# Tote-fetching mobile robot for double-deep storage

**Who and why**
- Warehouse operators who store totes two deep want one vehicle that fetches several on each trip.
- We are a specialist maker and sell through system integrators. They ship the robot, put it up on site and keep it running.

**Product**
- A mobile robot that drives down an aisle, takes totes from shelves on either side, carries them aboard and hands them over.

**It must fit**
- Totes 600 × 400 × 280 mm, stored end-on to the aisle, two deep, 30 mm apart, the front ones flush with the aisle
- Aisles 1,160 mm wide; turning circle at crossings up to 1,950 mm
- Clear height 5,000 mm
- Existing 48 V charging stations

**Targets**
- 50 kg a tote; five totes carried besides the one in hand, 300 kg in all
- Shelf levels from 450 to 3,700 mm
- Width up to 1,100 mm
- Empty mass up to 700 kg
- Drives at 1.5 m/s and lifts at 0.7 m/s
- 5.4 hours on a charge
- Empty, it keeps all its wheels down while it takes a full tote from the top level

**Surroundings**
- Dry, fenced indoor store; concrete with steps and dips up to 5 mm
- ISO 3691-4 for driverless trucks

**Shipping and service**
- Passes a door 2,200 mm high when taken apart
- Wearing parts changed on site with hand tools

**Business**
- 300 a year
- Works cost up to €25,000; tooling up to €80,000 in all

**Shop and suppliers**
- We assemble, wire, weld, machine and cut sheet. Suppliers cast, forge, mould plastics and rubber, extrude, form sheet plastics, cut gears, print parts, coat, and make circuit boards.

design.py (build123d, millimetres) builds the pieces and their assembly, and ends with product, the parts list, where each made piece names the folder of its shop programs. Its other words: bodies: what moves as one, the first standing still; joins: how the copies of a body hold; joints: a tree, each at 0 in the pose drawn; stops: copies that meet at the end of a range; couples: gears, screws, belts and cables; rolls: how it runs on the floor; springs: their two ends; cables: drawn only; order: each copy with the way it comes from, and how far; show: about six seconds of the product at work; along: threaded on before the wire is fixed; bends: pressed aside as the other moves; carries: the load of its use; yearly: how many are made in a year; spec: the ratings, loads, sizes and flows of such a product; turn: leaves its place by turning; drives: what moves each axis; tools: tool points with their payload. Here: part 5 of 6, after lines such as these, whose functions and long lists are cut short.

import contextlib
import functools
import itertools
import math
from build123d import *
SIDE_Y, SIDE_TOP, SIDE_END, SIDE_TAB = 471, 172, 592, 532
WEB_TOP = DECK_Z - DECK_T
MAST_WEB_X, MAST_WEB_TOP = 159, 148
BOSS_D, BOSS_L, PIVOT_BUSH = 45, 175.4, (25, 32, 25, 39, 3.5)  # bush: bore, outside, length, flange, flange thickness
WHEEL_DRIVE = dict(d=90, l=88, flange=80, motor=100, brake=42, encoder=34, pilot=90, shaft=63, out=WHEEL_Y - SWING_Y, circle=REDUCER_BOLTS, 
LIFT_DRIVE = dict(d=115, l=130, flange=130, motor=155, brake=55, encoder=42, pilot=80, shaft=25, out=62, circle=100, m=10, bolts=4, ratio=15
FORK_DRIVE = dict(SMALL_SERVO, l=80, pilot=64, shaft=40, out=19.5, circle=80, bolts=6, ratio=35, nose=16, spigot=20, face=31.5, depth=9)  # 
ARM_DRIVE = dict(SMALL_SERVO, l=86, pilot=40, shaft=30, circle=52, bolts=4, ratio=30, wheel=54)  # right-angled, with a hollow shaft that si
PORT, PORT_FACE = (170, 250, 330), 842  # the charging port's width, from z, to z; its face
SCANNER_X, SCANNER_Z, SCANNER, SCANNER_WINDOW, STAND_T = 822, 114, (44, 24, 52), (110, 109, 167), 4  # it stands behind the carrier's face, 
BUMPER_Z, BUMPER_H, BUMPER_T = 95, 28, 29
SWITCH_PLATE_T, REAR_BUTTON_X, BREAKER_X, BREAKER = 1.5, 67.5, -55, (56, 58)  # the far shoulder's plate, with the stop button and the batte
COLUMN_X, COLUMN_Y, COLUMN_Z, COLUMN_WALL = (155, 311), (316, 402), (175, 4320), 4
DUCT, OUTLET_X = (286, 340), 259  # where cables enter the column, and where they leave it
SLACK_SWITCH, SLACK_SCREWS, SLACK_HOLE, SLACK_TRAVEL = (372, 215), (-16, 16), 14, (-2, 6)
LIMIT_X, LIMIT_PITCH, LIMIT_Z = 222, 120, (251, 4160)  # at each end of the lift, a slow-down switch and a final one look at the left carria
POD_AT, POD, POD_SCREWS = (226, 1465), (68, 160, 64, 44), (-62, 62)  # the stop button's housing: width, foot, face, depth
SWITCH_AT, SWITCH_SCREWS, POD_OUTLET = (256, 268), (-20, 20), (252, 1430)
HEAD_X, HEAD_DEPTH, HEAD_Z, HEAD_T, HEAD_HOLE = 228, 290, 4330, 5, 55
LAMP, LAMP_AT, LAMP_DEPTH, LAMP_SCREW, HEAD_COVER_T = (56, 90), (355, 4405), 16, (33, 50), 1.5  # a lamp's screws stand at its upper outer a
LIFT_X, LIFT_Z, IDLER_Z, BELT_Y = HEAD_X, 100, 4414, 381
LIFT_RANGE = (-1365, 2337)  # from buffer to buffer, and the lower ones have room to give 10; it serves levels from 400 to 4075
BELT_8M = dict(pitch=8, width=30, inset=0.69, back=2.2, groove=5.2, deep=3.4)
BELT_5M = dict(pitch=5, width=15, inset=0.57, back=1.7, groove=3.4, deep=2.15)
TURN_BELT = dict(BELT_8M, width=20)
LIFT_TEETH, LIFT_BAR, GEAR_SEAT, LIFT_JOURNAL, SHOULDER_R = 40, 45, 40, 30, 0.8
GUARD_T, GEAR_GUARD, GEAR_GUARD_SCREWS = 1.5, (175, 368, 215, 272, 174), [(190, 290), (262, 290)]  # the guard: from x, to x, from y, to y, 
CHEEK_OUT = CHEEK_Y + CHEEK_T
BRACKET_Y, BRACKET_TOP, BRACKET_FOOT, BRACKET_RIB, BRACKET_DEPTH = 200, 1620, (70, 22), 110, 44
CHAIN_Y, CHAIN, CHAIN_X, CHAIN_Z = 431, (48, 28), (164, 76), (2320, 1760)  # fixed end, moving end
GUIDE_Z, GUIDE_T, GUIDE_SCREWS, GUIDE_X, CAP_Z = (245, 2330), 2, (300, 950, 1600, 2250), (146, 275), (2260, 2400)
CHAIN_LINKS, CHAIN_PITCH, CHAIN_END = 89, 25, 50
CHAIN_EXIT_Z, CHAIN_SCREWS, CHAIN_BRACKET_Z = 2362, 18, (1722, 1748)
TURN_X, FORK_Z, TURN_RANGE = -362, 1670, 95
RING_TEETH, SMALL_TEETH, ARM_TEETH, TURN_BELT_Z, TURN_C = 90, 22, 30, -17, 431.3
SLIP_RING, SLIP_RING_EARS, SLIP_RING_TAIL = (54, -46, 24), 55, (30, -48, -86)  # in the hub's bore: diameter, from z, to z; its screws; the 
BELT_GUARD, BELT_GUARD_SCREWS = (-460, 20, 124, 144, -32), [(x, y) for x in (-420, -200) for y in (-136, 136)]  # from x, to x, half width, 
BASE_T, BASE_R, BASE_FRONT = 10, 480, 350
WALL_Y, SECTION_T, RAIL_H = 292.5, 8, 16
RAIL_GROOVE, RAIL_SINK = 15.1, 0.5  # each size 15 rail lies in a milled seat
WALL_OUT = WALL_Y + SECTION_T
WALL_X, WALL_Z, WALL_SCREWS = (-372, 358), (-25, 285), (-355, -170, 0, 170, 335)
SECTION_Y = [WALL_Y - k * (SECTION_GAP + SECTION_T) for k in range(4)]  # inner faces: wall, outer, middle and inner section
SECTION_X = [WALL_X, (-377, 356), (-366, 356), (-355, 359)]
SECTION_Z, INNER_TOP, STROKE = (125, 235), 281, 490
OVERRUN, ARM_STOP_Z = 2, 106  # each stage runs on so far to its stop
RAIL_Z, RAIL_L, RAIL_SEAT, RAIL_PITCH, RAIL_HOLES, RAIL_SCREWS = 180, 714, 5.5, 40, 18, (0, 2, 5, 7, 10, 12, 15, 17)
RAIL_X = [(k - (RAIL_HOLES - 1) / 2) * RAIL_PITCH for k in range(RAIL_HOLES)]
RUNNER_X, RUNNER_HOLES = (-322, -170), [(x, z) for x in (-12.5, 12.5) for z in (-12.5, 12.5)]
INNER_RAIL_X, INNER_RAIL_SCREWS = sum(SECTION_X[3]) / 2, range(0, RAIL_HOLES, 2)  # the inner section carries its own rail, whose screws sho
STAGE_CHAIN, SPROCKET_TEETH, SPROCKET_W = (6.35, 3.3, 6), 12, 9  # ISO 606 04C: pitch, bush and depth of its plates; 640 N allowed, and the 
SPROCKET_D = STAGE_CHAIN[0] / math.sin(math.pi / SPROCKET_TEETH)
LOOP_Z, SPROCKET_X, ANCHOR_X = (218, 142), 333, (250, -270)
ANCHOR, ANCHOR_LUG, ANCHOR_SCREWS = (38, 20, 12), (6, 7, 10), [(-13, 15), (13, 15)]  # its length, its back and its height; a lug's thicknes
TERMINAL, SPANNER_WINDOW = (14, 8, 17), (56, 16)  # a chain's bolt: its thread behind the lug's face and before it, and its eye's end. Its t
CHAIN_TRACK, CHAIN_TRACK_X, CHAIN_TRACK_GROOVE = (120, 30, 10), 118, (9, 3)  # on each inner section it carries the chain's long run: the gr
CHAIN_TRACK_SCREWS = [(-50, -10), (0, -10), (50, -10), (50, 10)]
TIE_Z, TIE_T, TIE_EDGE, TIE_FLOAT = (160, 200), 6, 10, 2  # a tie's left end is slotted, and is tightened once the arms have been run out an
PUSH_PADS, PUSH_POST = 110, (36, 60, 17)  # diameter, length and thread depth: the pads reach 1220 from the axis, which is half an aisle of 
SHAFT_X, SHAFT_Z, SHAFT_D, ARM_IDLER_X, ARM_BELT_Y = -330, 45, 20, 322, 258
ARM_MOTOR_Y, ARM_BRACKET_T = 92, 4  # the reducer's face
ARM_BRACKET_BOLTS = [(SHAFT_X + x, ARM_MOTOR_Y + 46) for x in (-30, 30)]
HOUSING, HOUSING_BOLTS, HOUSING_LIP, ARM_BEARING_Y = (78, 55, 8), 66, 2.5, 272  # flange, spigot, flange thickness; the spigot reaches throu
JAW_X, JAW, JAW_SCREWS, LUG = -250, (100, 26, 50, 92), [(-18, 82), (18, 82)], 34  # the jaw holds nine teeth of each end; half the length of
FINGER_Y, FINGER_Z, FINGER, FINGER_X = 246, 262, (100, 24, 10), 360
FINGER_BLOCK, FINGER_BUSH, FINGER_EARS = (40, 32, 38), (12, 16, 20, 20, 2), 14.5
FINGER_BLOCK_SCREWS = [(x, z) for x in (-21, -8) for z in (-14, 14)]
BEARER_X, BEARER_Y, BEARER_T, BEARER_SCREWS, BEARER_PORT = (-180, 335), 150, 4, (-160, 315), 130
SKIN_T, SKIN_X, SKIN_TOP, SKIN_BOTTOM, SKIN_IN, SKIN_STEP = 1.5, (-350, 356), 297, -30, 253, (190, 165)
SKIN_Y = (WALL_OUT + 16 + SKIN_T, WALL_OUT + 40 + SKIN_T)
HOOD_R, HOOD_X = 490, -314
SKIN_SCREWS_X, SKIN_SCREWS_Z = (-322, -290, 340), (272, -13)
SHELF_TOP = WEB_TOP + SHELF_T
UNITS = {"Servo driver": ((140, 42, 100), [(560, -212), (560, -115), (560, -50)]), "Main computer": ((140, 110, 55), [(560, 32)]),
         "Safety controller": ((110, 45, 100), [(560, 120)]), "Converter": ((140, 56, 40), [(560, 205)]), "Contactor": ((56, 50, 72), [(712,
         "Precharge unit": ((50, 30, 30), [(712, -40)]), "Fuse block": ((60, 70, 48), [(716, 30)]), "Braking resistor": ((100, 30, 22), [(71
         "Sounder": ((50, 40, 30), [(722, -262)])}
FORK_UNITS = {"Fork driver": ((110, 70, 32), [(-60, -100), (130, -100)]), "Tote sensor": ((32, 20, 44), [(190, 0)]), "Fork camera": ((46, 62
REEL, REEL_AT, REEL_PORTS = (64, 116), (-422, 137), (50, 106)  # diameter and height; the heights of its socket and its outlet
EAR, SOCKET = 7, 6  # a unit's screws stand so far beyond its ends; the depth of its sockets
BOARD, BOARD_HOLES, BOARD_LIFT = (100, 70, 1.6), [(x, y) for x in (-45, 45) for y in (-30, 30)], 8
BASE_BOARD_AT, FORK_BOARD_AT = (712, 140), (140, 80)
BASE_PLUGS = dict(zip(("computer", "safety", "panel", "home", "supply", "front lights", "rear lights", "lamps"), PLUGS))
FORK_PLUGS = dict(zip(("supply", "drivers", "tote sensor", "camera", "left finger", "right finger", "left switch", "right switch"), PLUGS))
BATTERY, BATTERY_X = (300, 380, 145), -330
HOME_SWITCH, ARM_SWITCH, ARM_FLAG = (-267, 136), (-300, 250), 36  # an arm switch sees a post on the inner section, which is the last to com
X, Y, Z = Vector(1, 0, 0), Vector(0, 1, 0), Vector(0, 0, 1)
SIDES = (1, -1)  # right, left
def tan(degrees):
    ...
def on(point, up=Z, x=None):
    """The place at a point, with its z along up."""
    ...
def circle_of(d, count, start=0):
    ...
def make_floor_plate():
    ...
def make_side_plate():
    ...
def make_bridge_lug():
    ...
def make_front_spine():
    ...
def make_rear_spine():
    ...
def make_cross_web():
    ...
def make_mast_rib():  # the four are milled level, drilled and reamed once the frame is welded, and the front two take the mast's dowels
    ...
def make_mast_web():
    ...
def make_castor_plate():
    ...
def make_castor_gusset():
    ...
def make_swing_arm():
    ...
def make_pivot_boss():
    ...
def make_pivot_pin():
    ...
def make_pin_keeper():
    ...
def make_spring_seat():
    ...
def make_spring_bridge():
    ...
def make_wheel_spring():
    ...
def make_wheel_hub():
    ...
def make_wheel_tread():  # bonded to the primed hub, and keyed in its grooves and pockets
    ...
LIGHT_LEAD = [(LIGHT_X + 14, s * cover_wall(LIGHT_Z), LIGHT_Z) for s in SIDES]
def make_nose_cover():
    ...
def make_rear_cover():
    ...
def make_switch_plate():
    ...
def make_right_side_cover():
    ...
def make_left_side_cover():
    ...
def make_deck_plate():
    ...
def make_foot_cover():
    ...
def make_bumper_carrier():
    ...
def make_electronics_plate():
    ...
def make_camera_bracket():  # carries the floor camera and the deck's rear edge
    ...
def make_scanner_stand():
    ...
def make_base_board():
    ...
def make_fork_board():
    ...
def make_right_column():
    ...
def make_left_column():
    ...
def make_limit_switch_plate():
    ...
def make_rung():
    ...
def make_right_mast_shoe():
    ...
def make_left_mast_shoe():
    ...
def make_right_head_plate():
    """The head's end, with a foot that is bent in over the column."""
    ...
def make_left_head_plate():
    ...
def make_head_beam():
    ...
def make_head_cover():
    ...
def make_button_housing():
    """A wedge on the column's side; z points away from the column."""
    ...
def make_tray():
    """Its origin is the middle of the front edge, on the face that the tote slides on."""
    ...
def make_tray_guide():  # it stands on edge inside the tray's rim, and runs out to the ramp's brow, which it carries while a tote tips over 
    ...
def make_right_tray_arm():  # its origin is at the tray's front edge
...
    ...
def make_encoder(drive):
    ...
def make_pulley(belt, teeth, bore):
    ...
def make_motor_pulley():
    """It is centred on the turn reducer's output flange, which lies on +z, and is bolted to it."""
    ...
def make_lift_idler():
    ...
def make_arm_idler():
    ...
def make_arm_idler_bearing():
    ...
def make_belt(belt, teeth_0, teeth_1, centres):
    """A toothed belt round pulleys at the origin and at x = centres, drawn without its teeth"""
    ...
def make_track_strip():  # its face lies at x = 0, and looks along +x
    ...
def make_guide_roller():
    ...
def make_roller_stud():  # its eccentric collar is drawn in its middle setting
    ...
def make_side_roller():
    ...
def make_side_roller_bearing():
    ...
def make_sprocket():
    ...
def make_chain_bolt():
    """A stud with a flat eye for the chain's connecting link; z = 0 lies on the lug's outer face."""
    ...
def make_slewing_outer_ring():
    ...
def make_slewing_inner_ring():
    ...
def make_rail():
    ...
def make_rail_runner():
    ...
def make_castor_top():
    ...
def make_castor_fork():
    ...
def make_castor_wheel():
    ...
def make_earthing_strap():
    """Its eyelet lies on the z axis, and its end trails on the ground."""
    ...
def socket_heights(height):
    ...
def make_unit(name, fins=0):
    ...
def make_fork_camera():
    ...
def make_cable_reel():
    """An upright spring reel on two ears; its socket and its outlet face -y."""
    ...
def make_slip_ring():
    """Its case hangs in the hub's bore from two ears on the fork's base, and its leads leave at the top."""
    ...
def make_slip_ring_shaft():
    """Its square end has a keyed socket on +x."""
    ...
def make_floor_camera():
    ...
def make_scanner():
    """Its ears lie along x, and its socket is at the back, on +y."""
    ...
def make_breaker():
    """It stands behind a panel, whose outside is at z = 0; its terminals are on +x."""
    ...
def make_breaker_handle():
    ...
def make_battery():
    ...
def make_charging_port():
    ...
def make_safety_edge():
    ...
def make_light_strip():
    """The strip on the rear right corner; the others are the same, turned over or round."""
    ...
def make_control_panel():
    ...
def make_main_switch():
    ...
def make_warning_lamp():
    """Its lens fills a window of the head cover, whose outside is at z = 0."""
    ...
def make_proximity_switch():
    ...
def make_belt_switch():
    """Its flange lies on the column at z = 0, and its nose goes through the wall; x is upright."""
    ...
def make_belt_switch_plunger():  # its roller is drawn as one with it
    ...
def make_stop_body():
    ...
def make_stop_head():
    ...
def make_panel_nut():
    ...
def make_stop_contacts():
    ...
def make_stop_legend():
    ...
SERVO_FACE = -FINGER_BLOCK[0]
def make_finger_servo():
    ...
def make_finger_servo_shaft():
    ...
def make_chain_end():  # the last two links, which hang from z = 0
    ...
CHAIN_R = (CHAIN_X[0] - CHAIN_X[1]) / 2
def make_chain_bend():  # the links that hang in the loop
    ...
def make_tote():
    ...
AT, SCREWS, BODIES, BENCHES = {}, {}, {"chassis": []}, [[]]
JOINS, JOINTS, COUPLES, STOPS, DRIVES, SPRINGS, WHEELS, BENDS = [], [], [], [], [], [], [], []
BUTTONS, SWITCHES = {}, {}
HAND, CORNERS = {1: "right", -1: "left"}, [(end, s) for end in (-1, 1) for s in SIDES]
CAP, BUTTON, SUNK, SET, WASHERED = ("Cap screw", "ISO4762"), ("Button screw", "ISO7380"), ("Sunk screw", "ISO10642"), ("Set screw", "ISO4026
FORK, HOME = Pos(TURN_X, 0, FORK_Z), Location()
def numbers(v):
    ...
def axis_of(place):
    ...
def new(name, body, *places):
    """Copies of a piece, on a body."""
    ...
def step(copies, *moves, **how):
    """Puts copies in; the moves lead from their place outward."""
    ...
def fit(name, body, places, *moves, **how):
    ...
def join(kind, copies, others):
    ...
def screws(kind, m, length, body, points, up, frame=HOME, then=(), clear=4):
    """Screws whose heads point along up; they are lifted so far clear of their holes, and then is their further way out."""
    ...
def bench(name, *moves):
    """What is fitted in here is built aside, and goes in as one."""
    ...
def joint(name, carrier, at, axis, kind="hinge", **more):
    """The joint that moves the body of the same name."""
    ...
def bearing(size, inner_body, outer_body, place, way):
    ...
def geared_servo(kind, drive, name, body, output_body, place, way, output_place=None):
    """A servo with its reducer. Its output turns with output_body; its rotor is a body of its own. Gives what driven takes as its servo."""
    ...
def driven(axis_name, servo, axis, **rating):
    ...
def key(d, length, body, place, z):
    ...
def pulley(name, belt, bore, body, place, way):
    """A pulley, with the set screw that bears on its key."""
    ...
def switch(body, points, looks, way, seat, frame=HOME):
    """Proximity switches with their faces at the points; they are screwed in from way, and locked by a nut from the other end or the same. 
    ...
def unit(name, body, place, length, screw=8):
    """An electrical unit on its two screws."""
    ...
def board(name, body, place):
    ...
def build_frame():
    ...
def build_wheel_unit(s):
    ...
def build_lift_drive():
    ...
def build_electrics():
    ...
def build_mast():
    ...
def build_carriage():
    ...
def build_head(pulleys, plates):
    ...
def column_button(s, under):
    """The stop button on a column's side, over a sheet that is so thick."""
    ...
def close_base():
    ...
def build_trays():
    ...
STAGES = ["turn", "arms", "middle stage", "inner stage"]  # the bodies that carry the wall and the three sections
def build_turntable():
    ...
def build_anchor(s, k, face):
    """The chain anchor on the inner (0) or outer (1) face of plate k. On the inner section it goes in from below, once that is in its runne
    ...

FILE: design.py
def build_arm(s):
    """One side's wall with its three sections, finger and belt idler. Gives the idler."""
    out, frame, plates = Y * s, FORK, []
    for k, name in enumerate(("fork wall", "outer section", "middle section", "inner section")):
        body, inner, outer = STAGES[k], s * SECTION_Y[k], s * (SECTION_Y[k] + SECTION_T)
        with bench(f"{HAND[s]} {name}", *[X * 800 if k == 3 else out * -60] * (k > 0)):
            plates += fit(f"{HAND[s].title()} {name}", body, frame * Pos(0, inner, 0))
            if k == 0:
                face = SECTION_Y[3] + SECTION_T + ARM_FLAG + 2
                SWITCHES[f"{HAND[s]} arm"], = switch(body, [(ARM_SWITCH[0], s * face, ARM_SWITCH[1])], -out, out, (WALL_Y - face, 1), frame)
            if k < 3:
                build_anchor(s, k, k // 2)
            if k in (1, 2):
                for end in (-1, 1):
                    sprocket, centre, way = f"{'rear' if end < 0 else 'front'} sprocket of the {HAND[s]} {name}", Vector(end * SPROCKET_X, (inner + outer) / 2, 0), (Z, -Z)[k - 1]
                    fit("Sprocket", sprocket, frame * Pos(centre + Z * LOOP_Z[k - 1]), out * 30)
                    join("press", fit("Dowel 4x30", body, frame * on(centre + Z * SECTION_Z[2 - k], -way), way * 40), plates[-1:])
                    joint(sprocket, body, frame.position + centre + Z * LOOP_Z[k - 1], Z)
            if k == 2:
                fit("Rail runner", body, [frame * on((-x, inner - s * RAIL_H, RAIL_Z), out, X) for x in RUNNER_X], out * -30)
                screws(SUNK, 3, 12, body, [(u - x, outer, RAIL_Z + v) for x in RUNNER_X for u, v in RUNNER_HOLES], out, frame)
            else:
                rail = frame * (on((INNER_RAIL_X, outer - s * RAIL_SINK, RAIL_Z), out, X) if k == 3 else on((0, inner + s * RAIL_SINK, RAIL_Z), -out, X))
                fit("Rail", body, rail, axis_of(rail) * 30)
                screws(CAP, 3, 12, body, [(RAIL_X[i], 0, RAIL_SEAT) for i in (INNER_RAIL_SCREWS if k == 3 else RAIL_SCREWS)], Z, rail)
            if k == 3:
                build_finger(s)
                fit("Chain track", body, frame * on((CHAIN_TRACK_X, outer, LOOP_Z[1]), out, X), out * 30)
                screws(SUNK, 4, 16, body, [(CHAIN_TRACK_X + u, inner, LOOP_Z[1] + v) for u, v in CHAIN_TRACK_SCREWS], -out, frame)
                fit(f"Standoff M4x{ARM_FLAG}", body, frame * on((ARM_SWITCH[0], outer, ARM_SWITCH[1]), out), out * 20)
        if k in (1, 2):
            screws(SUNK, 3, 12, body, [(x + u, inner, RAIL_Z + v) for x in RUNNER_X for u, v in RUNNER_HOLES], -out, frame)
        if k < 2:
            fit("Rail runner", STAGES[k + 1], [rail * Pos(x, 0, 0) for x in RUNNER_X], X * -250)
    build_anchor(s, 3, 1)
    for (x, z), at in zip(ARM_STOPS, (-OVERRUN, STROKE + OVERRUN)):
        post = fit("Stop post", "turn", frame * on((x, s * WALL_Y, z), -out), out * -60)
        screws(CAP, 10, 20, "turn", [(x, s * WALL_OUT, z)], out, frame)
        STOPS.extend([{"joint": "arms", "at": at, "between": plates[1:2] + post}] * (s > 0))
    pin, name = frame * on((ARM_IDLER_X, s * WALL_Y, SHAFT_Z), -out), f"{HAND[s]} arm idler"
    stub = fit("Idler pin", "turn", pin, out * -40)
    fit("Flange nut M10", "turn", pin * on((0, 0, -SECTION_T), -Z), out * 30)
    place = pin * Pos(0, 0, IDLER_REACH + PULLEY_5M / 2)
    idler = step(new("Arm idler", name, place) + new("Arm idler bearing", "turn", place), out * -40)[:1]
    join("snap", fit("Circlip 12", "turn", pin * Pos(0, 0, IDLER_GROOVE), out * -20), stub)
    joint(name, "turn", place.position, Y)
    return idler


def build_finger(s):
    name, body, tip = f"{HAND[s]} finger", STAGES[3], Vector(SECTION_X[3][1], s * FINGER_Y, FINGER_Z)
    seat, pivot = FORK * on(tip, X, -Y * s), FORK * on(tip, X, Y)
    housing = fit("Finger block", body, seat, Y * s * 50)
    screws(SUNK, 4, 16, body, [(tip.X + u, s * SECTION_Y[3], FINGER_Z + v) for u, v in FINGER_BLOCK_SCREWS], -Y * s, FORK)
    join("press", fit("Finger bush", body, seat * on((0, 0, FINGER_SEAT), -Z), X * -50), housing)
    fit("Finger shaft", name, pivot, X * -60)
    finger = fit("Finger", name, pivot, X * 30)
    join("press", fit("Dowel 3x24", name, pivot * on((-FINGER[1] / 2, 0, FINGER_PIN_Z), X), Y * s * 30), finger)
    servo = step(new("Finger servo", body, seat) + new("Finger servo shaft", name, pivot), X * -40)
    screws(CAP, 3, 10, body, [(0, k * FINGER_EARS, SERVO_FACE - 3) for k in SIDES], -Z, seat)
    joint(name, body, pivot.position, -X * s, range=[0, 90])
    DRIVES.append({"joint": name, "by": servo, "rated": 1.5, "peak": 3, "speed": 240})

def build_fork():
    centre, pulleys, idlers = Vector(SHAFT_X, 0, SHAFT_Z), {}, {}
    axis = FORK * on(centre, Y, X)
    for s in SIDES:
        out = Y * s
        with bench(f"{HAND[s]} arm", out * 120):
            idlers[s] = build_arm(s)
        screws(CAP, 5, 20, "turn", [(x, s * WALL_OUT, BASE_T / 2) for x in WALL_SCREWS], out, FORK)
        if s > 0:
            with bench("arm shaft", Y * -120):
                shaft = fit("Arm shaft", "arm shaft", axis)
                key(SHAFT_D, ARM_KEYS[2][2], "arm shaft", axis, ARM_REDUCER_Y)
                with bench("arm motor", Y * 300):
                    hub = centre + Y * ARM_REDUCER_Y
                    fit("Arm motor bracket", "turn", FORK)
                    servo = geared_servo("Arm", ARM_DRIVE, "arm", "turn", "arm shaft", FORK * on(hub, -X, Y), Y * -80, FORK * on(hub, Y, X))
                    screws(SUNK, 5, 12, "turn", [(SHAFT_X + u, ARM_MOTOR_Y + ARM_BRACKET_T, SHAFT_Z + v) for u, v in drive_bolts(ARM_DRIVE)], Y, FORK)
                for side, (d, y, length) in zip(SIDES, ARM_KEYS):
                    key(d, length, "arm shaft", axis, y)
                    pulleys[side] = pulley("Arm pulley", BELT_5M, d, "arm shaft", FORK * on(centre + Y * side * ARM_BELT_Y, Y * side, X), Y * side * 100)
    for s in SIDES:
        out = Y * s
        seat = FORK * on(centre + out * WALL_OUT, out, X)
        fit("Bearing housing", "turn", seat, out * 50)
        screws(SUNK, 4, 16, "turn", [(x, s * (WALL_OUT + HOUSING[2]), z) for x, z in HOUSING_SCREWS], out, FORK)
        bearing(2204, "arm shaft", "turn", FORK * on(centre + out * ARM_BEARING_Y, out), out * 50)
        join("snap", fit(f"Circlip {SHAFT_D}", "arm shaft", FORK * on(centre + out * SHAFT_GROOVE[0], out), out * 30), shaft)
        belt = fit("Arm belt", "turn", FORK * on(centre + out * ARM_BELT_Y, Y, X), in_place="threaded")[0]
        place = FORK * on((JAW_X, s * SECTION_Y[1], 0), out, -X * s)
        jaw = fit("Arm belt jaw", "arms", place, out * -60, Z * 300)
        screws(CAP, 4, 35, "arms", [(x, y, -JAW[1]) for x, y in JAW_SCREWS], -Z, place)
        COUPLES.append({"follows": f"{HAND[s]} arm idler", "drive": "arm shaft", "between": idlers[s] + pulleys[s], "belt": belt})
    COUPLES.append({"follows": "arm shaft", "drive": "arms", "ratio": 360 / (ARM_TEETH * BELT_5M["pitch"]), "between": pulleys[-1] + jaw, "belt": belt})
    screws(WASHERED, 8, 16, "turn", [(x, y, BASE_T + ARM_BRACKET_T) for x, y in ARM_BRACKET_BOLTS], Z, FORK)
    joint("arm shaft", "turn", axis.position, Y)
    for name, (size, places) in FORK_UNITS.items():
        for x, y in places:
            unit(name, "turn", FORK * Pos(x, y, BASE_T), size[0])
    unit("Cable reel", "turn", FORK * on((*REEL_AT, BASE_T), Z, Y), REEL[0])
    board("Fork board", "turn", FORK * Pos(*FORK_BOARD_AT, BASE_T))
    with bench("fork tray", X * 45, Z * 300):
        tray = fit("Fork tray", "turn", FORK)
        join("weld", fit("Tray bearer", "turn", [FORK * on((sum(BEARER_X) / 2, s * BEARER_Y, 0), Z, X * s) for s in SIDES], Z * -60), tray)
    screws(CAP, 4, 16, "turn", [(x, y, 0) for x, y in BEARER_BOLTS], -Z, FORK)
    for k, name in ((3, "Push bar"), (2, "Middle tie"), (1, "Outer tie")):
        x, y = SECTION_X[k][0], SECTION_Y[k] + SECTION_T / 2
        fit(name, STAGES[k], FORK * Pos(x, 0, 0), Z * 200)
        for s, kind in zip(SIDES, (SUNK, BUTTON)):
            screws(kind, 4, 16, STAGES[k], [(x - TIE_T, s * y, z) for z in TIE_Z], -X, FORK)
        if k == 3:
            fit("Push post", STAGES[k], [FORK * on((x, s * PUSH_PADS, RAIL_Z), X) for s in SIDES], X * 30)
            screws(SUNK, 8, 20, STAGES[k], [(x - TIE_T, s * PUSH_PADS, RAIL_Z) for s in SIDES], -X, FORK)
            fit("Large buffer", STAGES[k], [FORK * on((x + PUSH_POST[1], s * PUSH_PADS, RAIL_Z), X) for s in SIDES], X * 30)
    for k in (1, 2, 3):  # the whole stroke is for the shelves on either side; toward a tray the arms go only as far as the tote must
        joint(STAGES[k], STAGES[k - 1], FORK.position + (0, 0, RAIL_Z), X, "slide", range=[-OVERRUN, STROKE + OVERRUN], after={"turn": 90})
    COUPLES.extend({"follows": STAGES[k], "drive": STAGES[k - 1], "ratio": 1, "cable": True} for k in (2, 3))
    # The fingers get a third of the force and three times the speed. The driver limits their pull by the lift's height to 950 N m about the floor (245 N at the brief's top level of 3700, and 223 at the robot's own of 4075), so that the castors stay down.
    driven("arms", servo, X, rated=750, peak=1500, speed=240, brake=True)
    fit("Belt guard", "turn", FORK, X * -180, Z * -60)
    screws(BUTTON, 4, 10, "turn", [(x, y, -GUARD_T) for x, y in BELT_GUARD_SCREWS], -Z, FORK)
    posts = [(x, y, z, round(y - SKIN_T - WALL_OUT) - 4 * (x < HOOD_X)) for y, z in zip(SKIN_Y, SKIN_SCREWS_Z) for x in SKIN_SCREWS_X]
    for s in SIDES:
        for x, _, z, length in posts:
            fit(f"Standoff M4x{length}", "turn", FORK * on((x, s * WALL_OUT, z), Y * s), Y * s * 20)
    fit("Fork hood", "turn", FORK, X * -250)
    for s in SIDES:
        fit(f"{HAND[s].title()} fork cover", "turn", FORK, Y * s * 120)
        for length, at_hood in ((12, True), (8, False)):
            screws(BUTTON, 4, length, "turn", [(x, s * y, z) for x, y, z, _ in posts if (x < HOOD_X) == at_hood], Y * s, FORK)


CHAIN_BEND = Vector(sum(CHAIN_X) / 2, CHAIN_Y, (sum(CHAIN_Z) + math.pi * CHAIN_R - CHAIN_LINKS * CHAIN_PITCH) / 2)


def build_cable_chain():
    fit("Chain guide", "chassis", HOME, Y * 100)
    screws(CAP, 4, 6, "chassis", [(OUTLET_X, COLUMN_Y[1] + GUIDE_T, z) for z in GUIDE_SCREWS], Y)
    column_button(1, GUIDE_T)
    fit("Chain bracket", "lift", HOME, X * -200)
    screws(CAP, 6, 16, "lift", [(CHAIN_BRACKET_X, CHEEK_OUT + 3, z) for z in CHAIN_BRACKET_Z], Y)
    ends = [new("Chain end", body, Pos(x, CHAIN_Y, z))[0] for body, x, z in zip(("chassis", "lift"), CHAIN_X, CHAIN_Z)]
    step(ends + new("Chain bend", "chain bend", Pos(CHAIN_BEND)), X * -200)
    joint("chain bend", "chassis", (CHAIN_X[0], CHAIN_Y + (CHAIN[0] - CHAIN[1]) / 2, CHAIN_Z[0] - CHAIN_END), -Z, "cord", range=[-LIFT_RANGE[1] / 2, -LIFT_RANGE[0] / 2])
    COUPLES.append({"follows": "chain bend", "drive": "lift", "ratio": -0.5, "cable": True})
    fit("Chain cap", "chassis", HOME, X * -100)
    for body, x, length, places in (("chassis", CHAIN_X[0] - 1.5, 40, CHAIN_HOLES[0]), ("lift", CHAIN_X[1], 35, CHAIN_HOLES[1])):
        screws(CAP, 4, length, body, [(x - CHAIN[1] / 2, y, z) for y, z in places], -X)
    fit("Nut M4", "chassis", [on((GUIDE_BACK + GUIDE_T, y, z), X) for y, z in CHAIN_HOLES[0]], X * 15)
    fit("Nut M4", "lift", [on((CHAIN_X[1] + CHAIN[1] / 2 + 3, y, z), X) for y, z in CHAIN_HOLES[1]], X * 15)


build_frame()
for side in SIDES:
    build_wheel_unit(side)
LIFT_PULLEYS = build_lift_drive()
build_electrics()
build_mast()
build_head(LIFT_PULLEYS, build_carriage())
close_base()
build_trays()
build_cable_chain()
build_turntable()
build_fork()

# ================================================================ cables and chains
# Cables are tied down every 200 along the frame and the fork, and at both ends of a column's duct, where they hang free; the ties are left out
CABLES = []


def cable(d, *route, finish="black rubber", bend=0):
    """A cable through corner points, which it rounds. A body's name in the route makes the points after it move with that body."""
    corners, body = [], "chassis"
    for item in route:
        if isinstance(item, str):
            body = item
        else:
            corners.append((body, Vector(item)))
    legs = [b - a for (_, a), (_, b) in zip(corners, corners[1:])]
    through = [(*corners[0], legs[0])]
    for k, ((body, p), u, v) in enumerate(zip(corners[1:], legs, legs[1:])):
        reach = min((bend or 3.6 * d) * tan(u.get_angle(v) / 2), u.length * (0.9 if k == 0 else 0.495), v.length * (0.9 if k == len(legs) - 2 else 0.495))
        through += [(body, p - u.normalized() * reach, u), (body, p + v.normalized() * reach, v)]
    through.append((*corners[-1], legs[-1]))
    CABLES.append({"d": d, "finish": finish, "through": [[body, numbers(p), numbers(way.normalized())] for body, p, way in through]})


def in_fork(*points):
    return [FORK.position + p for p in points]


def lead(name, n=0, row=0, dy=0, out=40):
    """From a socket of the nth unit of that name, straight out."""
    (length, _, height), places = {**UNITS, **FORK_UNITS}[name]
    origin = Vector(0, 0, SHELF_TOP) if name in UNITS else FORK.position + Z * BASE_T
    socket = origin + (places[n][0] - length / 2 + SOCKET, places[n][1] + dy, socket_heights(height)[row])
    return [socket, socket - X * out]


def terminal(name, dx, dy, z, n=0):
    """From a terminal on the top of the nth unit of that name, up to z."""
    (_, _, height), places = UNITS[name]
    x, y = places[n]
    return [(x + dx, y + dy, SHELF_TOP + height), (x + dx, y + dy, z)]


def plug(name, rise, fork=False):
    """From a plug of a board, straight up."""
    origin = FORK.position + (*FORK_BOARD_AT, BASE_T) if fork else Vector(*BASE_BOARD_AT, SHELF_TOP)
    pad = origin + (*(FORK_PLUGS if fork else BASE_PLUGS)[name], BOARD_LIFT + BOARD[2])
    return [pad, pad + Z * rise]


def motor_leads(kind, n, drive, out):
    """To the power socket and to the encoder socket of a servo."""
    place, half, (_, stator, _, end) = AT[f"{kind} stator"][n], drive["flange"] / 2, drive_stack(drive)
    return [[(place * Pos(-half - x - way, 0, z)).position for way in (out, 0)] for x, z in ((12, stator + 17), (8, end + 14))]


def behind(place, depth, more):
    return [(place * Pos(0, 0, -z)).position for z in (depth, depth + more)]


OVER_MOTOR, UNDER_SHAFT = 203, 60  # heights at which cables pass the lift's drive


def front_lane(k):
    """From the nose, past the battery and between the wheel motors, and over the lift motor."""
    o = 4.5 * k
    return [(-570, 205 + o, 80 + o), (-150 + o, 205 + o, 80 + o), (-150 + o, 50 + o, 80 + o), (180 + o, 50 + o, 80 + o), (180 + o, 50 + o, OVER_MOTOR), (400, 50 + o, OVER_MOTOR)]


def into_column(s, dx):
    return [(DUCT[0] + dx, s * y, z) for y, z in ((283, OVER_MOTOR), (283, 122), (DUCT[1], 122), (DUCT[1], 300))]


def trunk(o, p=0):
    """Up the right column, through the cable chain, and along the bracket to the slip ring; o and p are its place in the bundle."""
    top, (fixed, moving), rise = CHAIN_EXIT_Z + p, CHAIN_X, COLUMN_Y[0] + 11
    y, (x, _, arm), rib = CHAIN_Y + o, BRACKET_PORTS[0], BRACKET_PORTS[1][2] + p
    loop = [CHAIN_BEND + (u, o, v) for u, v in circle_of(2 * (CHAIN_R - p) / math.cos(math.pi / 8), 8, 22.5)[:3:-1]]
    return [*into_column(1, o - 2 * p), (OUTLET_X + o, rise + p, 500), (OUTLET_X + o, rise + p, top), (OUTLET_X + o, y, top), (fixed - p, y, top), "chain bend", *loop,
            "lift", (moving + p, y, CHAIN_Z[1] + 55 + o), (moving + p, 352 - o, CHAIN_Z[1] + 55 + o), (moving + p, 352 - o, BRACKET_TOP + 5), (50, 295 - o, BRACKET_TOP + 5), (x + o, 255, arm + p), (x + o, 130, arm + p),
            (-120, o, rib), (TURN_X + SLIP_RING_TAIL[0] / 2 - SOCKET, o, rib)]


def onward(o, p=0):
    """The same line beyond the slip ring, where it turns with the fork."""
    return ["turn", *in_fork((2 * p, 2 * o, SLIP_RING[2]), (2 * p, 2 * o, 60))]


def wire_power():
    for y in (CHAIN_Y + s * (CHAIN[0] - CHAIN[1]) / 2 for s in SIDES):  # the cable chain's straight runs, without their links
        for body, x, z in zip(("chassis", "lift"), CHAIN_X, CHAIN_Z):
            cable(CHAIN[1], body, (x, y, z - CHAIN_END), "chain bend", (x, y, CHAIN_BEND.Z), finish="black plastic")
    line, load = ([(AT["Breaker"][0] * Pos(BREAKER[0] / 2 + out, s * 14, -BREAKER[1] / 2 - 8)).position for out in (0, 50)] for s in (-1, 1))
    cable(12, (BATTERY_X + BATTERY[0] / 2 + 14, -68, 64), (90, -68, 64), (90, -245, UNDER_SHAFT), (460, -245, UNDER_SHAFT), (505, -232, 92), (line[1].X, -232, 92), (line[1].X, 200, 92), (line[1].X, line[1].Y, 180), *line[::-1])
    cable(12, *load, (load[1].X, load[1].Y, 150), (650, 240, 150), (755, -88, 150), (755, -88, 335), *terminal("Contactor", 12, -14, 335)[::-1])
    cable(12, *terminal("Contactor", -14, 14, 325), *terminal("Contactor", -14, -12, 325, 1)[::-1])
    cable(12, *terminal("Contactor", 14, -12, 325, 1), (775, -120, 325), (765, -20, 325), *terminal("Fuse block", 18, 22, 325)[::-1])
    cable(8, (PORT_FACE - 45, -60, 300), (745, -60, 300), *terminal("Contactor", 20, 0, 305)[::-1])
    cable(4, *terminal("Contactor", -20, -12, 295, 1), (660, -190, 295), (660, -40, 262), *terminal("Precharge unit", -14, 0, 262)[::-1])
    cable(4, *terminal("Precharge unit", 14, 0, 275), *terminal("Fuse block", 22, -26, 275)[::-1])
    for n, (_, y) in enumerate(UNITS["Servo driver"][1]):  # each driver has a fuse of its own
        start = terminal("Fuse block", -20 + 12 * n, -24 + 10 * n, 318)
        cable(8, *start, (665, y, 318), (458, y, 318), *lead("Servo driver", n, 1, 0, 38)[::-1])
    cable(8, *terminal("Fuse block", -20, 10, 290), (470, 50, 290), (400, 150, OVER_MOTOR), *trunk(-4.2))
    cable(8, *onward(-4.2), *in_fork((-150, -20, 60)), *lead("Fork driver", 0, 0, 25)[::-1])
    cable(8, "turn", *in_fork((-5, -80, 27)), lead("Fork driver", 1, 0, 20)[0])
    cable(6, *terminal("Contactor", 6, 18, 300), (655, -60, 300), *lead("Fuse block", 0, 0, 0, 38)[::-1])
    cable(6, *terminal("Fuse block", -15, 26, 275), (652, 200, 275), (455, 200, 260), *lead("Converter", 0, 0, -5)[::-1])
    cable(5, *lead("Converter", 0, 0, 15, 26), (470, 220, 258), (640, 220, 258), *plug("supply", 47)[::-1])
    cable(5, *terminal("Converter", -65, 0, 321), *terminal("Safety controller", -45, 10, 321)[::-1])  # feeds the switched outputs
    cable(5, (630, -115, 245), (648, -115, 245), (648, 210, 245), *lead("Braking resistor", out=24)[::-1])


def wire_motors():
    power, encoder = motor_leads("Lift", 0, LIFT_DRIVE, 32)
    for dy in (-7.2, 0, 7.2):  # one core of 10 mm2 for each phase of the lift motor
        cable(7, *lead("Servo driver", 1, 0, dy, 76), *[p + Y * dy for p in power])
    cable(6, *lead("Servo driver", 1, 2, 0, 64), *encoder)
    for d, row, out, socket, left, right in zip((11, 6), (0, 2), (84, 64), (0, 1), motor_leads("Wheel", 1, WHEEL_DRIVE, 70), motor_leads("Wheel", 0, WHEEL_DRIVE, 145)):
        start = lead("Servo driver", 0, row, 0, out)
        cable(d, *start, (start[1].X, -205 + 20 * socket, UNDER_SHAFT), (190, -205 + 20 * socket, UNDER_SHAFT), *[(190, -102, 80)] * socket, "left swing arm", *left)
        cable(d, *lead("Servo driver", 2, row, 0, out - 10), (395, -30 + 20 * socket, OVER_MOTOR), (right[0].X, right[0].Y, OVER_MOTOR), right[0], "right swing arm", right[1])
    for d, k, turn, arm in zip((6, 5), (0, 1), motor_leads("Fork", 0, FORK_DRIVE, 70), motor_leads("Arm", 0, ARM_DRIVE, 28)):
        cable(d, "turn", *lead("Fork driver", 0, 0, 5 - 20 * k, 50), *arm)
        cable(d, "turn", *lead("Fork driver", 1, 0, -15 - 10 * k, 20), *in_fork((18, -142, 20 + 10 * k), (-380, -142, 20 + 10 * k)), (turn[0].X, turn[0].Y, FORK_Z + 20 + 10 * k), *turn)


def wire_controls():
    cable(5, *plug("computer", 64), (640, 70, 275), (462, 70, 275), *lead("Main computer", 0, 1, 38, 34)[::-1])
    cable(5, *plug("safety", 80), (640, 88, 290), (470, 88, 290), *lead("Safety controller", 0, 2, 8)[::-1])
    cable(4, *lead("Main computer", 0, 1, 46, 18), *lead("Safety controller", 0, 1, -16, 33)[::-1])
    cable(4, (BATTERY_X + BATTERY[0] / 2 + 14, -44, 64), (-145, -44, 64), (-145, *front_lane(6)[2][1:]), *front_lane(6)[3:], *lead("Main computer", 0, 0, 15)[::-1])
    cable(4, *lead("Main computer", 0, 1, -40, 22), *lead("Servo driver", 2, 2, 12, 22)[::-1])
    for n in (1, 2):  # CAN, from driver to driver
        cable(4, *lead("Servo driver", n, 2, -12, 20), *lead("Servo driver", n - 1, 2, 12, 20)[::-1])
    cable(7, *lead("Safety controller", 0, 2, 15, 66), (400, 165, OVER_MOTOR), *trunk(4.2))
    cable(7, *onward(4.2), *plug("supply", 40, True)[::-1])
    cable(4, *behind(AT["Control panel"][0], 12, 25), (658, -250, 228), (658, 60, 228), *plug("panel", 24)[::-1])
    cable(4, *behind(AT["Control panel"][0] * Pos(6, 0, 0), 12, 25), (650, -275, 222), *lead("Sounder", out=30)[::-1])  # the panel's 24 V and CAN go on to the sounder
    cable(4, (-24, 0, WEB_TOP - 23), (-55, 0, WEB_TOP - 23), (-55, 60, 150), (-20, *front_lane(5)[3][1:]), *front_lane(5)[3:], *lead("Main computer", 0, 0, 0)[::-1])
    cable(4, (MAST_WEB_X + 22, *HOME_SWITCH), (200, *HOME_SWITCH), (200, -240, OVER_MOTOR), (400, 120, OVER_MOTOR), (450, 150, 225), (640, 150, 235), *plug("home", 30)[::-1])
    # the stop circuit
    for n in (0, 1):  # each contactor's coil and mirror contact
        cable(4, *lead("Safety controller", 0, 2, -16 + 5 * n, 26), (485, 80 + 5 * n, 328), (656 - 6 * n, 80 + 5 * n, 328), (656 - 6 * n, UNITS["Contactor"][1][n][1], 300), *lead("Contactor", n, 1, 0, 34 + 6 * n)[::-1])
    coil = lead("Precharge unit", 0, 0, 9, 25)
    cable(4, *terminal("Safety controller", 45, -14, 322), (coil[1].X, coil[1].Y, 322), *coil[::-1])  # the precharge relay's coil
    for n in range(3):  # safe torque off, and the brake's 24 V
        cable(4, *lead("Safety controller", 0, 2, -5 + 4 * n, 45 + 5 * n), *lead("Servo driver", n, 2, 6, 30 + 5 * n)[::-1])
    cable(4, *lead("Safety controller", 0, 1, 16, 76), (400, 180, OVER_MOTOR), *trunk(0, 6))
    cable(4, *onward(0, 6), *in_fork((-135, -35, 66)), *lead("Fork driver", 0, 0, 14, 26)[::-1])
    cable(4, "turn", *in_fork((-5, -92, 27)), lead("Fork driver", 1, 0, 8)[0])
    for k, (lower, upper, s) in enumerate(zip(SWITCHES["lower"], SWITCHES["upper"], SIDES)):
        start, o = behind(lower, 30, 16 + 4 * k), 4 * k
        cable(3, *start, *[(LIMIT_X, start[1].Y, OVER_MOTOR)] * (s > 0), (260, -235 + o, OVER_MOTOR), (414 + o, -235 + o, 210), (414 + o, 95, 215), *lead("Safety controller", 0, 0, 4 + o, 60)[::-1])
        start, x, y = behind(upper, 30, 16 + 4 * k), DUCT[0] - 22 + o, 4 - DUCT[1]
        cable(3, *start, (LIMIT_X, start[1].Y, 4355), (x, y, 4355), (x, y, 500), *into_column(-1, o - 16)[::-1], (396 - o, -245, OVER_MOTOR), (396 - o, 100, 210), *lead("Safety controller", 0, 1, 4 + o, 70)[::-1])
        x, (y, z) = COLUMN_X[1] + 25, SLACK_SWITCH
        cable(3, (x, s * (y - 10), z), (x, s * (y - 50), z), (x, s * 240, OVER_MOTOR), (405, s * 215, OVER_MOTOR + 6), (420, 135, 215), *lead("Safety controller", 0, 0, 17 - o, 50)[::-1])
    for k, (end, lane) in enumerate(((-1, front_lane(1)), (1, [(575, -60, 145), (412, -60, 145), (412, 80, 215)]))):
        y = -end * SIDE_Y
        cable(3, (end * 575, y, BUMPER_Z), (end * 575, y + end * 12, BUMPER_Z), (end * 575, y + end * 12, 145), *[(-575, 300, 145)] * (end < 0), *lane, *lead("Safety controller", 0, k, -6)[::-1])
    for k, (end, lane) in enumerate(((-1, [(-620, 214, 89), *front_lane(2)[1:]]), (1, [(600, -70, 135), (418, -70, 135), (418, 90, 215)]))):
        z = SCANNER_Z + SCANNER[1] / 2
        cable(4, (end * (SCANNER_X - SCANNER[0] / 2 + SOCKET), 0, z), (end * (SCANNER_X - 80), 0, z), *lane, *lead("Safety controller", 0, k, 0)[::-1])
    cable(4, *behind(BUTTONS["nose"], 38, 28), (-565, -340, 150), (-565, 100, 150), *front_lane(0), *lead("Safety controller", 0, 0, -12)[::-1])
    cable(4, *behind(BUTTONS["rear"], 38, 30), (560, 262, 222), (465, 262, 235), *lead("Safety controller", 0, 1, 12, 50)[::-1])
    x, z = POD_OUTLET
    for s, lane in zip(SIDES, ([*into_column(1, -11)[::-1], (408, 190, OVER_MOTOR)], [*into_column(-1, 4)[::-1], (408, -230, OVER_MOTOR), (408, 60, 210)])):
        y, duct = s * (COLUMN_Y[1] + 15), s * (DUCT[1] - 4)
        cable(4, (POD_AT[0] + 10, y, POD_AT[1] - 10), (x, y, POD_AT[1] - 10), (x, y, z), (x, duct, z), (x, duct, 500), *lane, *lead("Safety controller", 0, 1, 2 * s - 10, 50)[::-1])
    x, z = SWITCH_AT
    cable(4, (x, -COLUMN_Y[1], z), (x, 2 - DUCT[1], z), (DUCT[0] - 4, -DUCT[1], 230), *into_column(-1, -4)[-2::-1], (402, -240, OVER_MOTOR), (402, 188, 212), *lead("Converter", 0, 0, -17, 50)[::-1])
    # lights
    for k, (x, y, z) in enumerate(LIGHT_LEAD):
        cable(3, (-x, y, z), (-x, y * 0.9, z), (-600, 150, 160), *front_lane(3 + k), (450, 156 + 5 * k, 228), (640, 156 + 5 * k, 240), *plug("front lights", 34)[::-1])
        cable(3, (x, y, z), (x, y * 0.8, z), (690 + 8 * k, -88, 170), (690 + 8 * k, -88, 258), (700 + 8 * k, 70, 262), *plug("rear lights", 46)[::-1])
    (front, rear), (y, z) = (HEAD_X + end * (HEAD_DEPTH / 2 - LAMP_DEPTH) for end in (-1, 1)), LAMP_AT
    cable(4, *plug("lamps", 42), (640, 168, 250), (450, 168, 232), (400, 200, OVER_MOTOR), *into_column(1, -17), (268, 338, 500), (268, 338, 4360), (335, y, 4360), (335, y, z), (rear, y, z))
    cable(4, (rear, y - 10, z - 33), (front, y - 10, z - 33))
    for x, way in ((front, 25), (rear, -25)):
        cable(4, (x, y - 15, z + 20), (x + way, y - 15, z + 20), (x + way, -y, z + 20), (x, -y, z + 20))


def wire_fork():
    cable(4, "turn", *plug("drivers", 30, True), *in_fork((55, -40, 50)), *lead("Fork driver", 1, 0, 0, 26)[::-1])
    cable(4, "turn", *plug("tote sensor", 28, True), *lead("Tote sensor", out=28)[::-1])
    cable(4, "turn", *plug("camera", 28, True), *in_fork((250, 40, 45)), *lead("Fork camera", out=28)[::-1])
    cable(3, "turn", *behind(SWITCHES["turn"], 30, 20), *in_fork((215, -52, 48), (45, -52, 48)), *lead("Fork driver", 1, 0, 28, 30)[::-1])
    x = sum(BEARER_X) / 2 - BEARER_PORT
    for s in SIDES:
        start = behind(SWITCHES[f"{HAND[s]} arm"], 30, 13)
        cable(3, "turn", *start, *in_fork((x, start[1].Y, ARM_SWITCH[1]), (x, start[1].Y, 42), (x, s * 230, 42), (x, s * 190, 52), (x, s * 100, 52)), *plug(f"{HAND[s]} switch", 33, True)[::-1])
        # the reel pays the fingers' leads out, under the ties, as the push bar goes
        face, y, (socket, outlet) = REEL_AT[0] + REEL[0] / 2 + 2, REEL_AT[1] + 2.5 * s, (BASE_T + z for z in REEL_PORTS)
        cable(4, "turn", *plug(f"{HAND[s]} finger", 52, True), *in_fork((60, y, 72), (-300, y, 66), (-360, y, socket), (face, y, socket)))
        cable(4, "turn", *in_fork((face, y, outlet)), STAGES[3], *in_fork((-342, y, outlet), (-342, 65 + 2.5 * s, 150), *[(-342, -60, 190)] * (s < 0), (-342, s * 60, FINGER_Z), (-375, s * 110, FINGER_Z), (-375, s * FINGER_Y, FINGER_Z), (SECTION_X[3][1] + SERVO_FACE - 62, s * FINGER_Y, FINGER_Z)))
        for k, z in enumerate(LOOP_Z):  # two chains round the sprockets of each section draw the next one out and in; they are drawn without their links
            middle, r, reach = SECTION_Y[k + 1] + SECTION_T / 2, SPROCKET_D / 2, ANCHOR[0] / 2 + TERMINAL[2]
            for end in (-1, 1):
                points = in_fork(*[(x, s * (middle + y), z) for x, y in ((ANCHOR_X[0] + end * reach, r), (end * (SPROCKET_X + r), r), (end * (SPROCKET_X + r), -r), (ANCHOR_X[1] + end * reach, -r))])
                cable(STAGE_CHAIN[2], STAGES[k], points[0], STAGES[k + 1], *points[1:3], STAGES[k + 2], points[3], finish="steel", bend=r)


wire_power()
wire_motors()
wire_controls()
wire_fork()


def copies(piece, name):
    return [place * piece for place in AT[name]]


if __name__ == "__main__":
    assembly = Compound(children=[
        *copies(make_floor_plate(), "Floor plate"),  # Floor plate
        *copies(make_cross_web(), "Cross web"),  # Cross web
        *copies(make_mast_web(), "Mast web"),  # Mast web
        *copies(make_mast_rib(), "Mast rib"),  # Mast rib
        *copies(make_front_spine(), "Front spine"),  # Front spine
        *copies(make_rear_spine(), "Rear spine"),  # Rear spine
        *copies(make_side_plate(), "Side plate"),  # Side plate
        *copies(make_bridge_lug(), "Bridge lug"),  # Bridge lug
        *copies(make_castor_gusset(), "Castor gusset"),  # Castor gusset
        *copies(make_castor_plate(), "Castor plate"),  # Castor plate
        *copies(make_castor_wheel(), "Castor wheel"),  # Castor wheel
        *copies(make_castor_top(), "Castor top"),  # Castor top
        *copies(make_castor_fork(), "Castor fork"),  # Castor fork
        *copies(make_earthing_strap(), "Earthing strap"),  # Earthing strap
        *copies(make_scanner_stand(), "Scanner stand"),  # Scanner stand
        *copies(make_scanner(), "Laser scanner"),  # Laser scanner
        *copies(make_bumper_carrier(), "Bumper carrier"),  # Bumper carrier
        *copies(make_swing_arm(), "Swing arm"),  # Swing arm
        *copies(make_pivot_boss(), "Pivot boss"),  # Pivot boss
        *copies(make_spring_seat(), "Spring seat"),  # Spring seat
        *copies(make_bush(PIVOT_BUSH), "Pivot bush"),  # Pivot bush
        *copies(make_stator(WHEEL_DRIVE), "Wheel stator"),  # Wheel stator
        *copies(make_reducer(WHEEL_DRIVE), "Wheel reducer"),  # Wheel reducer
        *copies(make_encoder(WHEEL_DRIVE), "Wheel encoder"),  # Wheel encoder
        *copies(make_brake(WHEEL_DRIVE), "Wheel brake"),  # Wheel brake
        *copies(make_reducer_output(WHEEL_DRIVE), "Wheel output"),  # Wheel output
        *copies(make_rotor(WHEEL_DRIVE), "Wheel rotor"),  # Wheel rotor
        *copies(make_wheel_hub(), "Wheel hub"),  # Wheel hub
        *copies(make_wheel_tread(), "Wheel tread"),  # Wheel tread
        *copies(make_buffer("large"), "Large buffer"),  # Large buffer
        *copies(make_pivot_pin(), "Pivot pin"),  # Pivot pin
        *copies(make_pin_keeper(), "Pin keeper"),  # Pin keeper
        *copies(make_wheel_spring(), "Wheel spring"),  # Wheel spring
        *copies(make_spring_bridge(), "Spring bridge"),  # Spring bridge
        *copies(make_lift_shaft(), "Lift shaft"),  # Lift shaft
        *copies(make_lift_gear(), "Lift gear"),  # Lift gear
        *copies(make_inner_ring(6206, 1), "Bearing 6206 inner ring"),  # Bearing 6206 inner ring
        *copies(make_outer_ring(6206), "Bearing 6206 outer ring"),  # Bearing 6206 outer ring
        *copies(make_bearing_block(), "Bearing block"),  # Bearing block
        *copies(make_pulley(BELT_8M, LIFT_TEETH, LIFT_JOURNAL), "Lift pulley"),  # Lift pulley
        *copies(make_lift_motor_bracket(), "Lift motor bracket"),  # Lift motor bracket
        *copies(make_stator(LIFT_DRIVE), "Lift stator"),  # Lift stator
        *copies(make_reducer(LIFT_DRIVE), "Lift reducer"),  # Lift reducer
        *copies(make_encoder(LIFT_DRIVE), "Lift encoder"),  # Lift encoder
        *copies(make_brake(LIFT_DRIVE), "Lift brake"),  # Lift brake
        *copies(make_reducer_output(LIFT_DRIVE), "Lift output"),  # Lift output
        *copies(make_rotor(LIFT_DRIVE), "Lift rotor"),  # Lift rotor
        *copies(make_lift_pinion(), "Lift pinion"),  # Lift pinion
        *copies(make_gear_guard(), "Gear guard"),  # Gear guard
        *copies(make_proximity_switch(), "Proximity switch"),  # Proximity switch
        *copies(make_buffer("lift"), "Lift buffer"),  # Lift buffer
        *copies(make_camera_bracket(), "Camera bracket"),  # Camera bracket
        *copies(make_floor_camera(), "Floor camera"),  # Floor camera
        *copies(make_battery(), "Battery"),  # Battery
        *copies(make_electronics_plate(), "Electronics plate"),  # Electronics plate
        *copies(make_charging_port(), "Charging port"),  # Charging port
        *copies(make_unit("Servo driver", fins=5), "Servo driver"),  # Servo driver
        *copies(make_unit("Main computer", fins=12), "Main computer"),  # Main computer
        *copies(make_unit("Safety controller"), "Safety controller"),  # Safety controller
        *copies(make_unit("Converter", fins=6), "Converter"),  # Converter
        *copies(make_unit("Contactor"), "Contactor"),  # Contactor
        *copies(make_unit("Precharge unit"), "Precharge unit"),  # Precharge unit
        *copies(make_unit("Fuse block"), "Fuse block"),  # Fuse block

        *copies(make_unit("Braking resistor"), "Braking resistor"),  # Braking resistor
        *copies(make_unit("Sounder", fins=5), "Sounder"),  # Sounder
        *copies(make_base_board(), "Base board"),  # Base board
        *copies(make_foot_cover(), "Foot cover"),  # Foot cover
        *copies(make_right_column(), "Right column"),  # Right column
        *copies(make_rung(), "Rung"),  # Rung
        *copies(make_right_mast_shoe(), "Right mast shoe"),  # Right mast shoe
        *copies(make_track_strip(), "Track strip"),  # Track strip
        *copies(make_limit_switch_plate(), "Limit switch plate"),  # Limit switch plate
        *copies(make_left_column(), "Left column"),  # Left column
        *copies(make_left_mast_shoe(), "Left mast shoe"),  # Left mast shoe
        *copies(make_right_side_cover(), "Right side cover"),  # Right side cover
        *copies(make_left_side_cover(), "Left side cover"),  # Left side cover
        *copies(make_nose_cover(), "Nose cover"),  # Nose cover
        *copies(make_light_strip(), "Light strip"),  # Light strip
        *copies(make_stop_legend(), "Stop legend"),  # Stop legend
        *copies(make_stop_body(), "Stop button body"),  # Stop button body
        *copies(make_stop_head(), "Stop button head"),  # Stop button head
        *copies(make_panel_nut(), "Panel nut"),  # Panel nut
        *copies(make_stop_contacts(), "Stop button contacts"),  # Stop button contacts
        *copies(make_safety_edge(), "Safety edge"),  # Safety edge
        *copies(make_rear_cover(), "Rear cover"),  # Rear cover
        *copies(make_switch_plate(), "Switch plate"),  # Switch plate
        *copies(make_breaker(), "Breaker"),  # Breaker
        *copies(make_breaker_handle(), "Breaker handle"),  # Breaker handle
        *copies(make_control_panel(), "Control panel"),  # Control panel
        *copies(make_deck_plate(), "Deck plate"),  # Deck plate
        *copies(make_button_housing(), "Button housing"),  # Button housing
        *copies(make_main_switch(), "Main switch"),  # Main switch
        *copies(make_tray(), "Tray"),  # Tray
        *copies(make_tray_guide(), "Tray guide"),  # Tray guide
        *copies(make_right_tray_arm(), "Right tray arm"),  # Right tray arm
        *copies(make_left_tray_arm(), "Left tray arm"),  # Left tray arm
        *copies(make_tote(), "Tote"),  # Tote
        *copies(make_carriage_beam(), "Carriage beam"),  # Carriage beam
        *copies(make_carriage_shim(), "Carriage shim"),  # Carriage shim
        *copies(make_carriage_plate(), "Carriage plate"),  # Carriage plate
        *copies(make_roller_stud(), "Guide roller stud"),  # Guide roller stud
        *copies(make_guide_roller(), "Guide roller"),  # Guide roller
        *copies(make_side_roller_bearing(), "Side roller bearing"),  # Side roller bearing
        *copies(make_side_roller(), "Side roller"),  # Side roller
        *copies(make_bracket_table(), "Bracket table"),  # Bracket table
        *copies(make_bracket_rib(), "Bracket rib"),  # Bracket rib
        *copies(make_bracket_arm(), "Bracket arm"),  # Bracket arm
        *copies(make_bracket_foot(), "Bracket foot"),  # Bracket foot
        *copies(make_turn_stop(), "Turn stop"),  # Turn stop
        *copies(make_head_beam(), "Head beam"),  # Head beam
        *copies(make_right_head_plate(), "Right head plate"),  # Right head plate
        *copies(make_left_head_plate(), "Left head plate"),  # Left head plate
        *copies(make_idler_axle(), "Idler axle"),  # Idler axle
        *copies(make_tension_block(), "Tension block"),  # Tension block
        *copies(make_lift_idler(), "Lift idler"),  # Lift idler
        *copies(make_inner_ring(6005), "Bearing 6005 inner ring"),  # Bearing 6005 inner ring
        *copies(make_outer_ring(6005), "Bearing 6005 outer ring"),  # Bearing 6005 outer ring
        *copies(make_belt(BELT_8M, LIFT_TEETH, LIFT_TEETH, IDLER_Z - LIFT_Z), "Lift belt"),  # Lift belt
        *copies(make_lift_belt_clamp(), "Lift belt clamp"),  # Lift belt clamp
        *copies(make_clamp_plate(), "Clamp plate"),  # Clamp plate
        *copies(make_belt_switch(), "Belt switch"),  # Belt switch
        *copies(make_belt_switch_plunger(), "Belt switch plunger"),  # Belt switch plunger
        *copies(make_head_cover(), "Head cover"),  # Head cover
        *copies(make_warning_lamp(), "Warning lamp"),  # Warning lamp
        *copies(make_chain_guide(), "Chain guide"),  # Chain guide
        *copies(make_chain_bracket(), "Chain bracket"),  # Chain bracket
        *copies(make_chain_end(), "Chain end"),  # Chain end
        *copies(make_chain_bend(), "Chain bend"),  # Chain bend
        *copies(make_chain_cap(), "Chain cap"),  # Chain cap
        *copies(make_ring_pulley(), "Ring pulley"),  # Ring pulley
        *copies(make_slewing_outer_ring(), "Slewing outer ring"),  # Slewing outer ring
        *copies(make_slewing_inner_ring(), "Slewing inner ring"),  # Slewing inner ring
        *copies(make_fork_hub(), "Fork hub"),  # Fork hub
        *copies(make_fork_base(), "Fork base"),  # Fork base
        *copies(make_turn_motor_plate(), "Turn motor plate"),  # Turn motor plate
        *copies(make_stator(FORK_DRIVE), "Fork stator"),  # Fork stator
        *copies(make_reducer(FORK_DRIVE), "Fork reducer"),  # Fork reducer
        *copies(make_encoder(FORK_DRIVE), "Fork encoder"),  # Fork encoder
        *copies(make_brake(FORK_DRIVE), "Fork brake"),  # Fork brake
        *copies(make_reducer_output(FORK_DRIVE), "Fork output"),  # Fork output
        *copies(make_rotor(FORK_DRIVE), "Fork rotor"),  # Fork rotor
        *copies(make_motor_pulley(), "Motor pulley"),  # Motor pulley
        *copies(make_slip_ring(), "Slip ring"),  # Slip ring
        *copies(make_slip_ring_shaft(), "Slip ring shaft"),  # Slip ring shaft
        *copies(make_slip_ring_stay(), "Slip ring stay"),  # Slip ring stay
        *copies(make_stop_post(), "Stop post"),  # Stop post
        *copies(make_belt(TURN_BELT, RING_TEETH, SMALL_TEETH, TURN_C), "Turn belt"),  # Turn belt
        *copies(make_right_fork_wall(), "Right fork wall"),  # Right fork wall
        *copies(make_chain_anchor(), "Chain anchor"),  # Chain anchor
        *copies(make_chain_bolt(), "Chain bolt"),  # Chain bolt
        *copies(make_chain_track(), "Chain track"),  # Chain track
        *copies(make_rail(), "Rail"),  # Rail
        *copies(make_rail_runner(), "Rail runner"),  # Rail runner
        *copies(make_right_outer_section(), "Right outer section"),  # Right outer section
        *copies(make_sprocket(), "Sprocket"),  # Sprocket
        *copies(make_right_middle_section(), "Right middle section"),  # Right middle section
        *copies(make_right_inner_section(), "Right inner section"),  # Right inner section
        *copies(make_finger_block(), "Finger block"),  # Finger block
        *copies(make_bush(FINGER_BUSH), "Finger bush"),  # Finger bush
        *copies(make_finger_shaft(), "Finger shaft"),  # Finger shaft
        *copies(make_finger(), "Finger"),  # Finger
        *copies(make_finger_servo(), "Finger servo"),  # Finger servo
        *copies(make_finger_servo_shaft(), "Finger servo shaft"),  # Finger servo shaft
        *copies(make_idler_pin(), "Idler pin"),  # Idler pin
        *copies(make_arm_idler(), "Arm idler"),  # Arm idler
        *copies(make_arm_idler_bearing(), "Arm idler bearing"),  # Arm idler bearing
        *copies(make_arm_shaft(), "Arm shaft"),  # Arm shaft
        *copies(make_inner_ring(2204, 1), "Bearing 2204 inner ring"),  # Bearing 2204 inner ring
        *copies(make_outer_ring(2204), "Bearing 2204 outer ring"),  # Bearing 2204 outer ring
        *copies(make_pulley(BELT_5M, ARM_TEETH, SHAFT_D), "Arm pulley"),  # Arm pulley
        *copies(make_left_fork_wall(), "Left fork wall"),  # Left fork wall
        *copies(make_left_outer_section(), "Left outer section"),  # Left outer section
        *copies(make_left_middle_section(), "Left middle section"),  # Left middle section
        *copies(make_left_inner_section(), "Left inner section"),  # Left inner section
        *copies(make_bearing_housing(), "Bearing housing"),  # Bearing housing
        *copies(make_belt(BELT_5M, ARM_TEETH, ARM_TEETH, ARM_IDLER_X - SHAFT_X), "Arm belt"),  # Arm belt
        *copies(make_arm_belt_jaw(), "Arm belt jaw"),  # Arm belt jaw
        *copies(make_arm_motor_bracket(), "Arm motor bracket"),  # Arm motor bracket
        *copies(make_stator(ARM_DRIVE), "Arm stator"),  # Arm stator
        *copies(make_angle_reducer(), "Arm reducer"),  # Arm reducer
        *copies(make_encoder(ARM_DRIVE), "Arm encoder"),  # Arm encoder
        *copies(make_brake(ARM_DRIVE), "Arm brake"),  # Arm brake
        *copies(make_hollow_output(), "Arm output"),  # Arm output
        *copies(make_rotor(ARM_DRIVE), "Arm rotor"),  # Arm rotor
        *copies(make_unit("Fork driver", fins=8), "Fork driver"),  # Fork driver
        *copies(make_unit("Tote sensor"), "Tote sensor"),  # Tote sensor
        *copies(make_fork_camera(), "Fork camera"),  # Fork camera
        *copies(make_cable_reel(), "Cable reel"),  # Cable reel
        *copies(make_fork_board(), "Fork board"),  # Fork board
        *copies(make_fork_tray(), "Fork tray"),  # Fork tray
        *copies(make_tray_bearer(), "Tray bearer"),  # Tray bearer
        *copies(make_push_bar(), "Push bar"),  # Push bar
        *copies(make_push_post(), "Push post"),  # Push post
        *copies(make_head_post(), "Head post"),  # Head post
        *copies(make_middle_tie(), "Middle tie"),  # Middle tie
        *copies(make_outer_tie(), "Outer tie"),  # Outer tie
        *copies(make_belt_guard(), "Belt guard"),  # Belt guard
        *copies(make_fork_hood(), "Fork hood"),  # Fork hood
        *copies(make_right_fork_cover(), "Right fork cover"),  # Right fork cover
        *copies(make_left_fork_cover(), "Left fork cover"),  # Left fork cover
        *copies(make_button_screw(4, 8), "Button screw M4x8"),  # Button screw M4x8
        *copies(make_button_screw(4, 10), "Button screw M4x10"),  # Button screw M4x10
        *copies(make_button_screw(4, 12), "Button screw M4x12"),  # Button screw M4x12
        *copies(make_button_screw(4, 16), "Button screw M4x16"),  # Button screw M4x16
        *copies(make_button_screw(5, 8), "Button screw M5x8"),  # Button screw M5x8
        *copies(make_button_screw(5, 10), "Button screw M5x10"),  # Button screw M5x10
        *copies(make_button_screw(5, 12), "Button screw M5x12"),  # Button screw M5x12
        *copies(make_button_screw(5, 16), "Button screw M5x16"),  # Button screw M5x16
        *copies(make_button_screw(8, 20), "Button screw M8x20"),  # Button screw M8x20
        *copies(make_cap_screw(3, 6), "Cap screw M3x6"),  # Cap screw M3x6
        *copies(make_cap_screw(3, 10), "Cap screw M3x10"),  # Cap screw M3x10
        *copies(make_cap_screw(3, 12), "Cap screw M3x12"),  # Cap screw M3x12
        *copies(make_cap_screw(4, 6), "Cap screw M4x6"),  # Cap screw M4x6
        *copies(make_cap_screw(4, 8), "Cap screw M4x8"),  # Cap screw M4x8
        *copies(make_cap_screw(4, 10), "Cap screw M4x10"),  # Cap screw M4x10
        *copies(make_cap_screw(4, 12), "Cap screw M4x12"),  # Cap screw M4x12
        *copies(make_cap_screw(4, 16), "Cap screw M4x16"),  # Cap screw M4x16
        *copies(make_cap_screw(4, 25), "Cap screw M4x25"),  # Cap screw M4x25
        *copies(make_cap_screw(4, 35), "Cap screw M4x35"),  # Cap screw M4x35
        *copies(make_cap_screw(4, 40), "Cap screw M4x40"),  # Cap screw M4x40
        *copies(make_cap_screw(5, 16), "Cap screw M5x16"),  # Cap screw M5x16
        *copies(make_cap_screw(5, 20), "Cap screw M5x20"),  # Cap screw M5x20
        *copies(make_cap_screw(5, 25), "Cap screw M5x25"),  # Cap screw M5x25
        *copies(make_cap_screw(5, 30), "Cap screw M5x30"),  # Cap screw M5x30
        *copies(make_cap_screw(5, 35), "Cap screw M5x35"),  # Cap screw M5x35
        *copies(make_cap_screw(6, 10), "Cap screw M6x10"),  # Cap screw M6x10
        *copies(make_cap_screw(6, 12), "Cap screw M6x12"),  # Cap screw M6x12
        *copies(make_cap_screw(6, 16), "Cap screw M6x16"),  # Cap screw M6x16
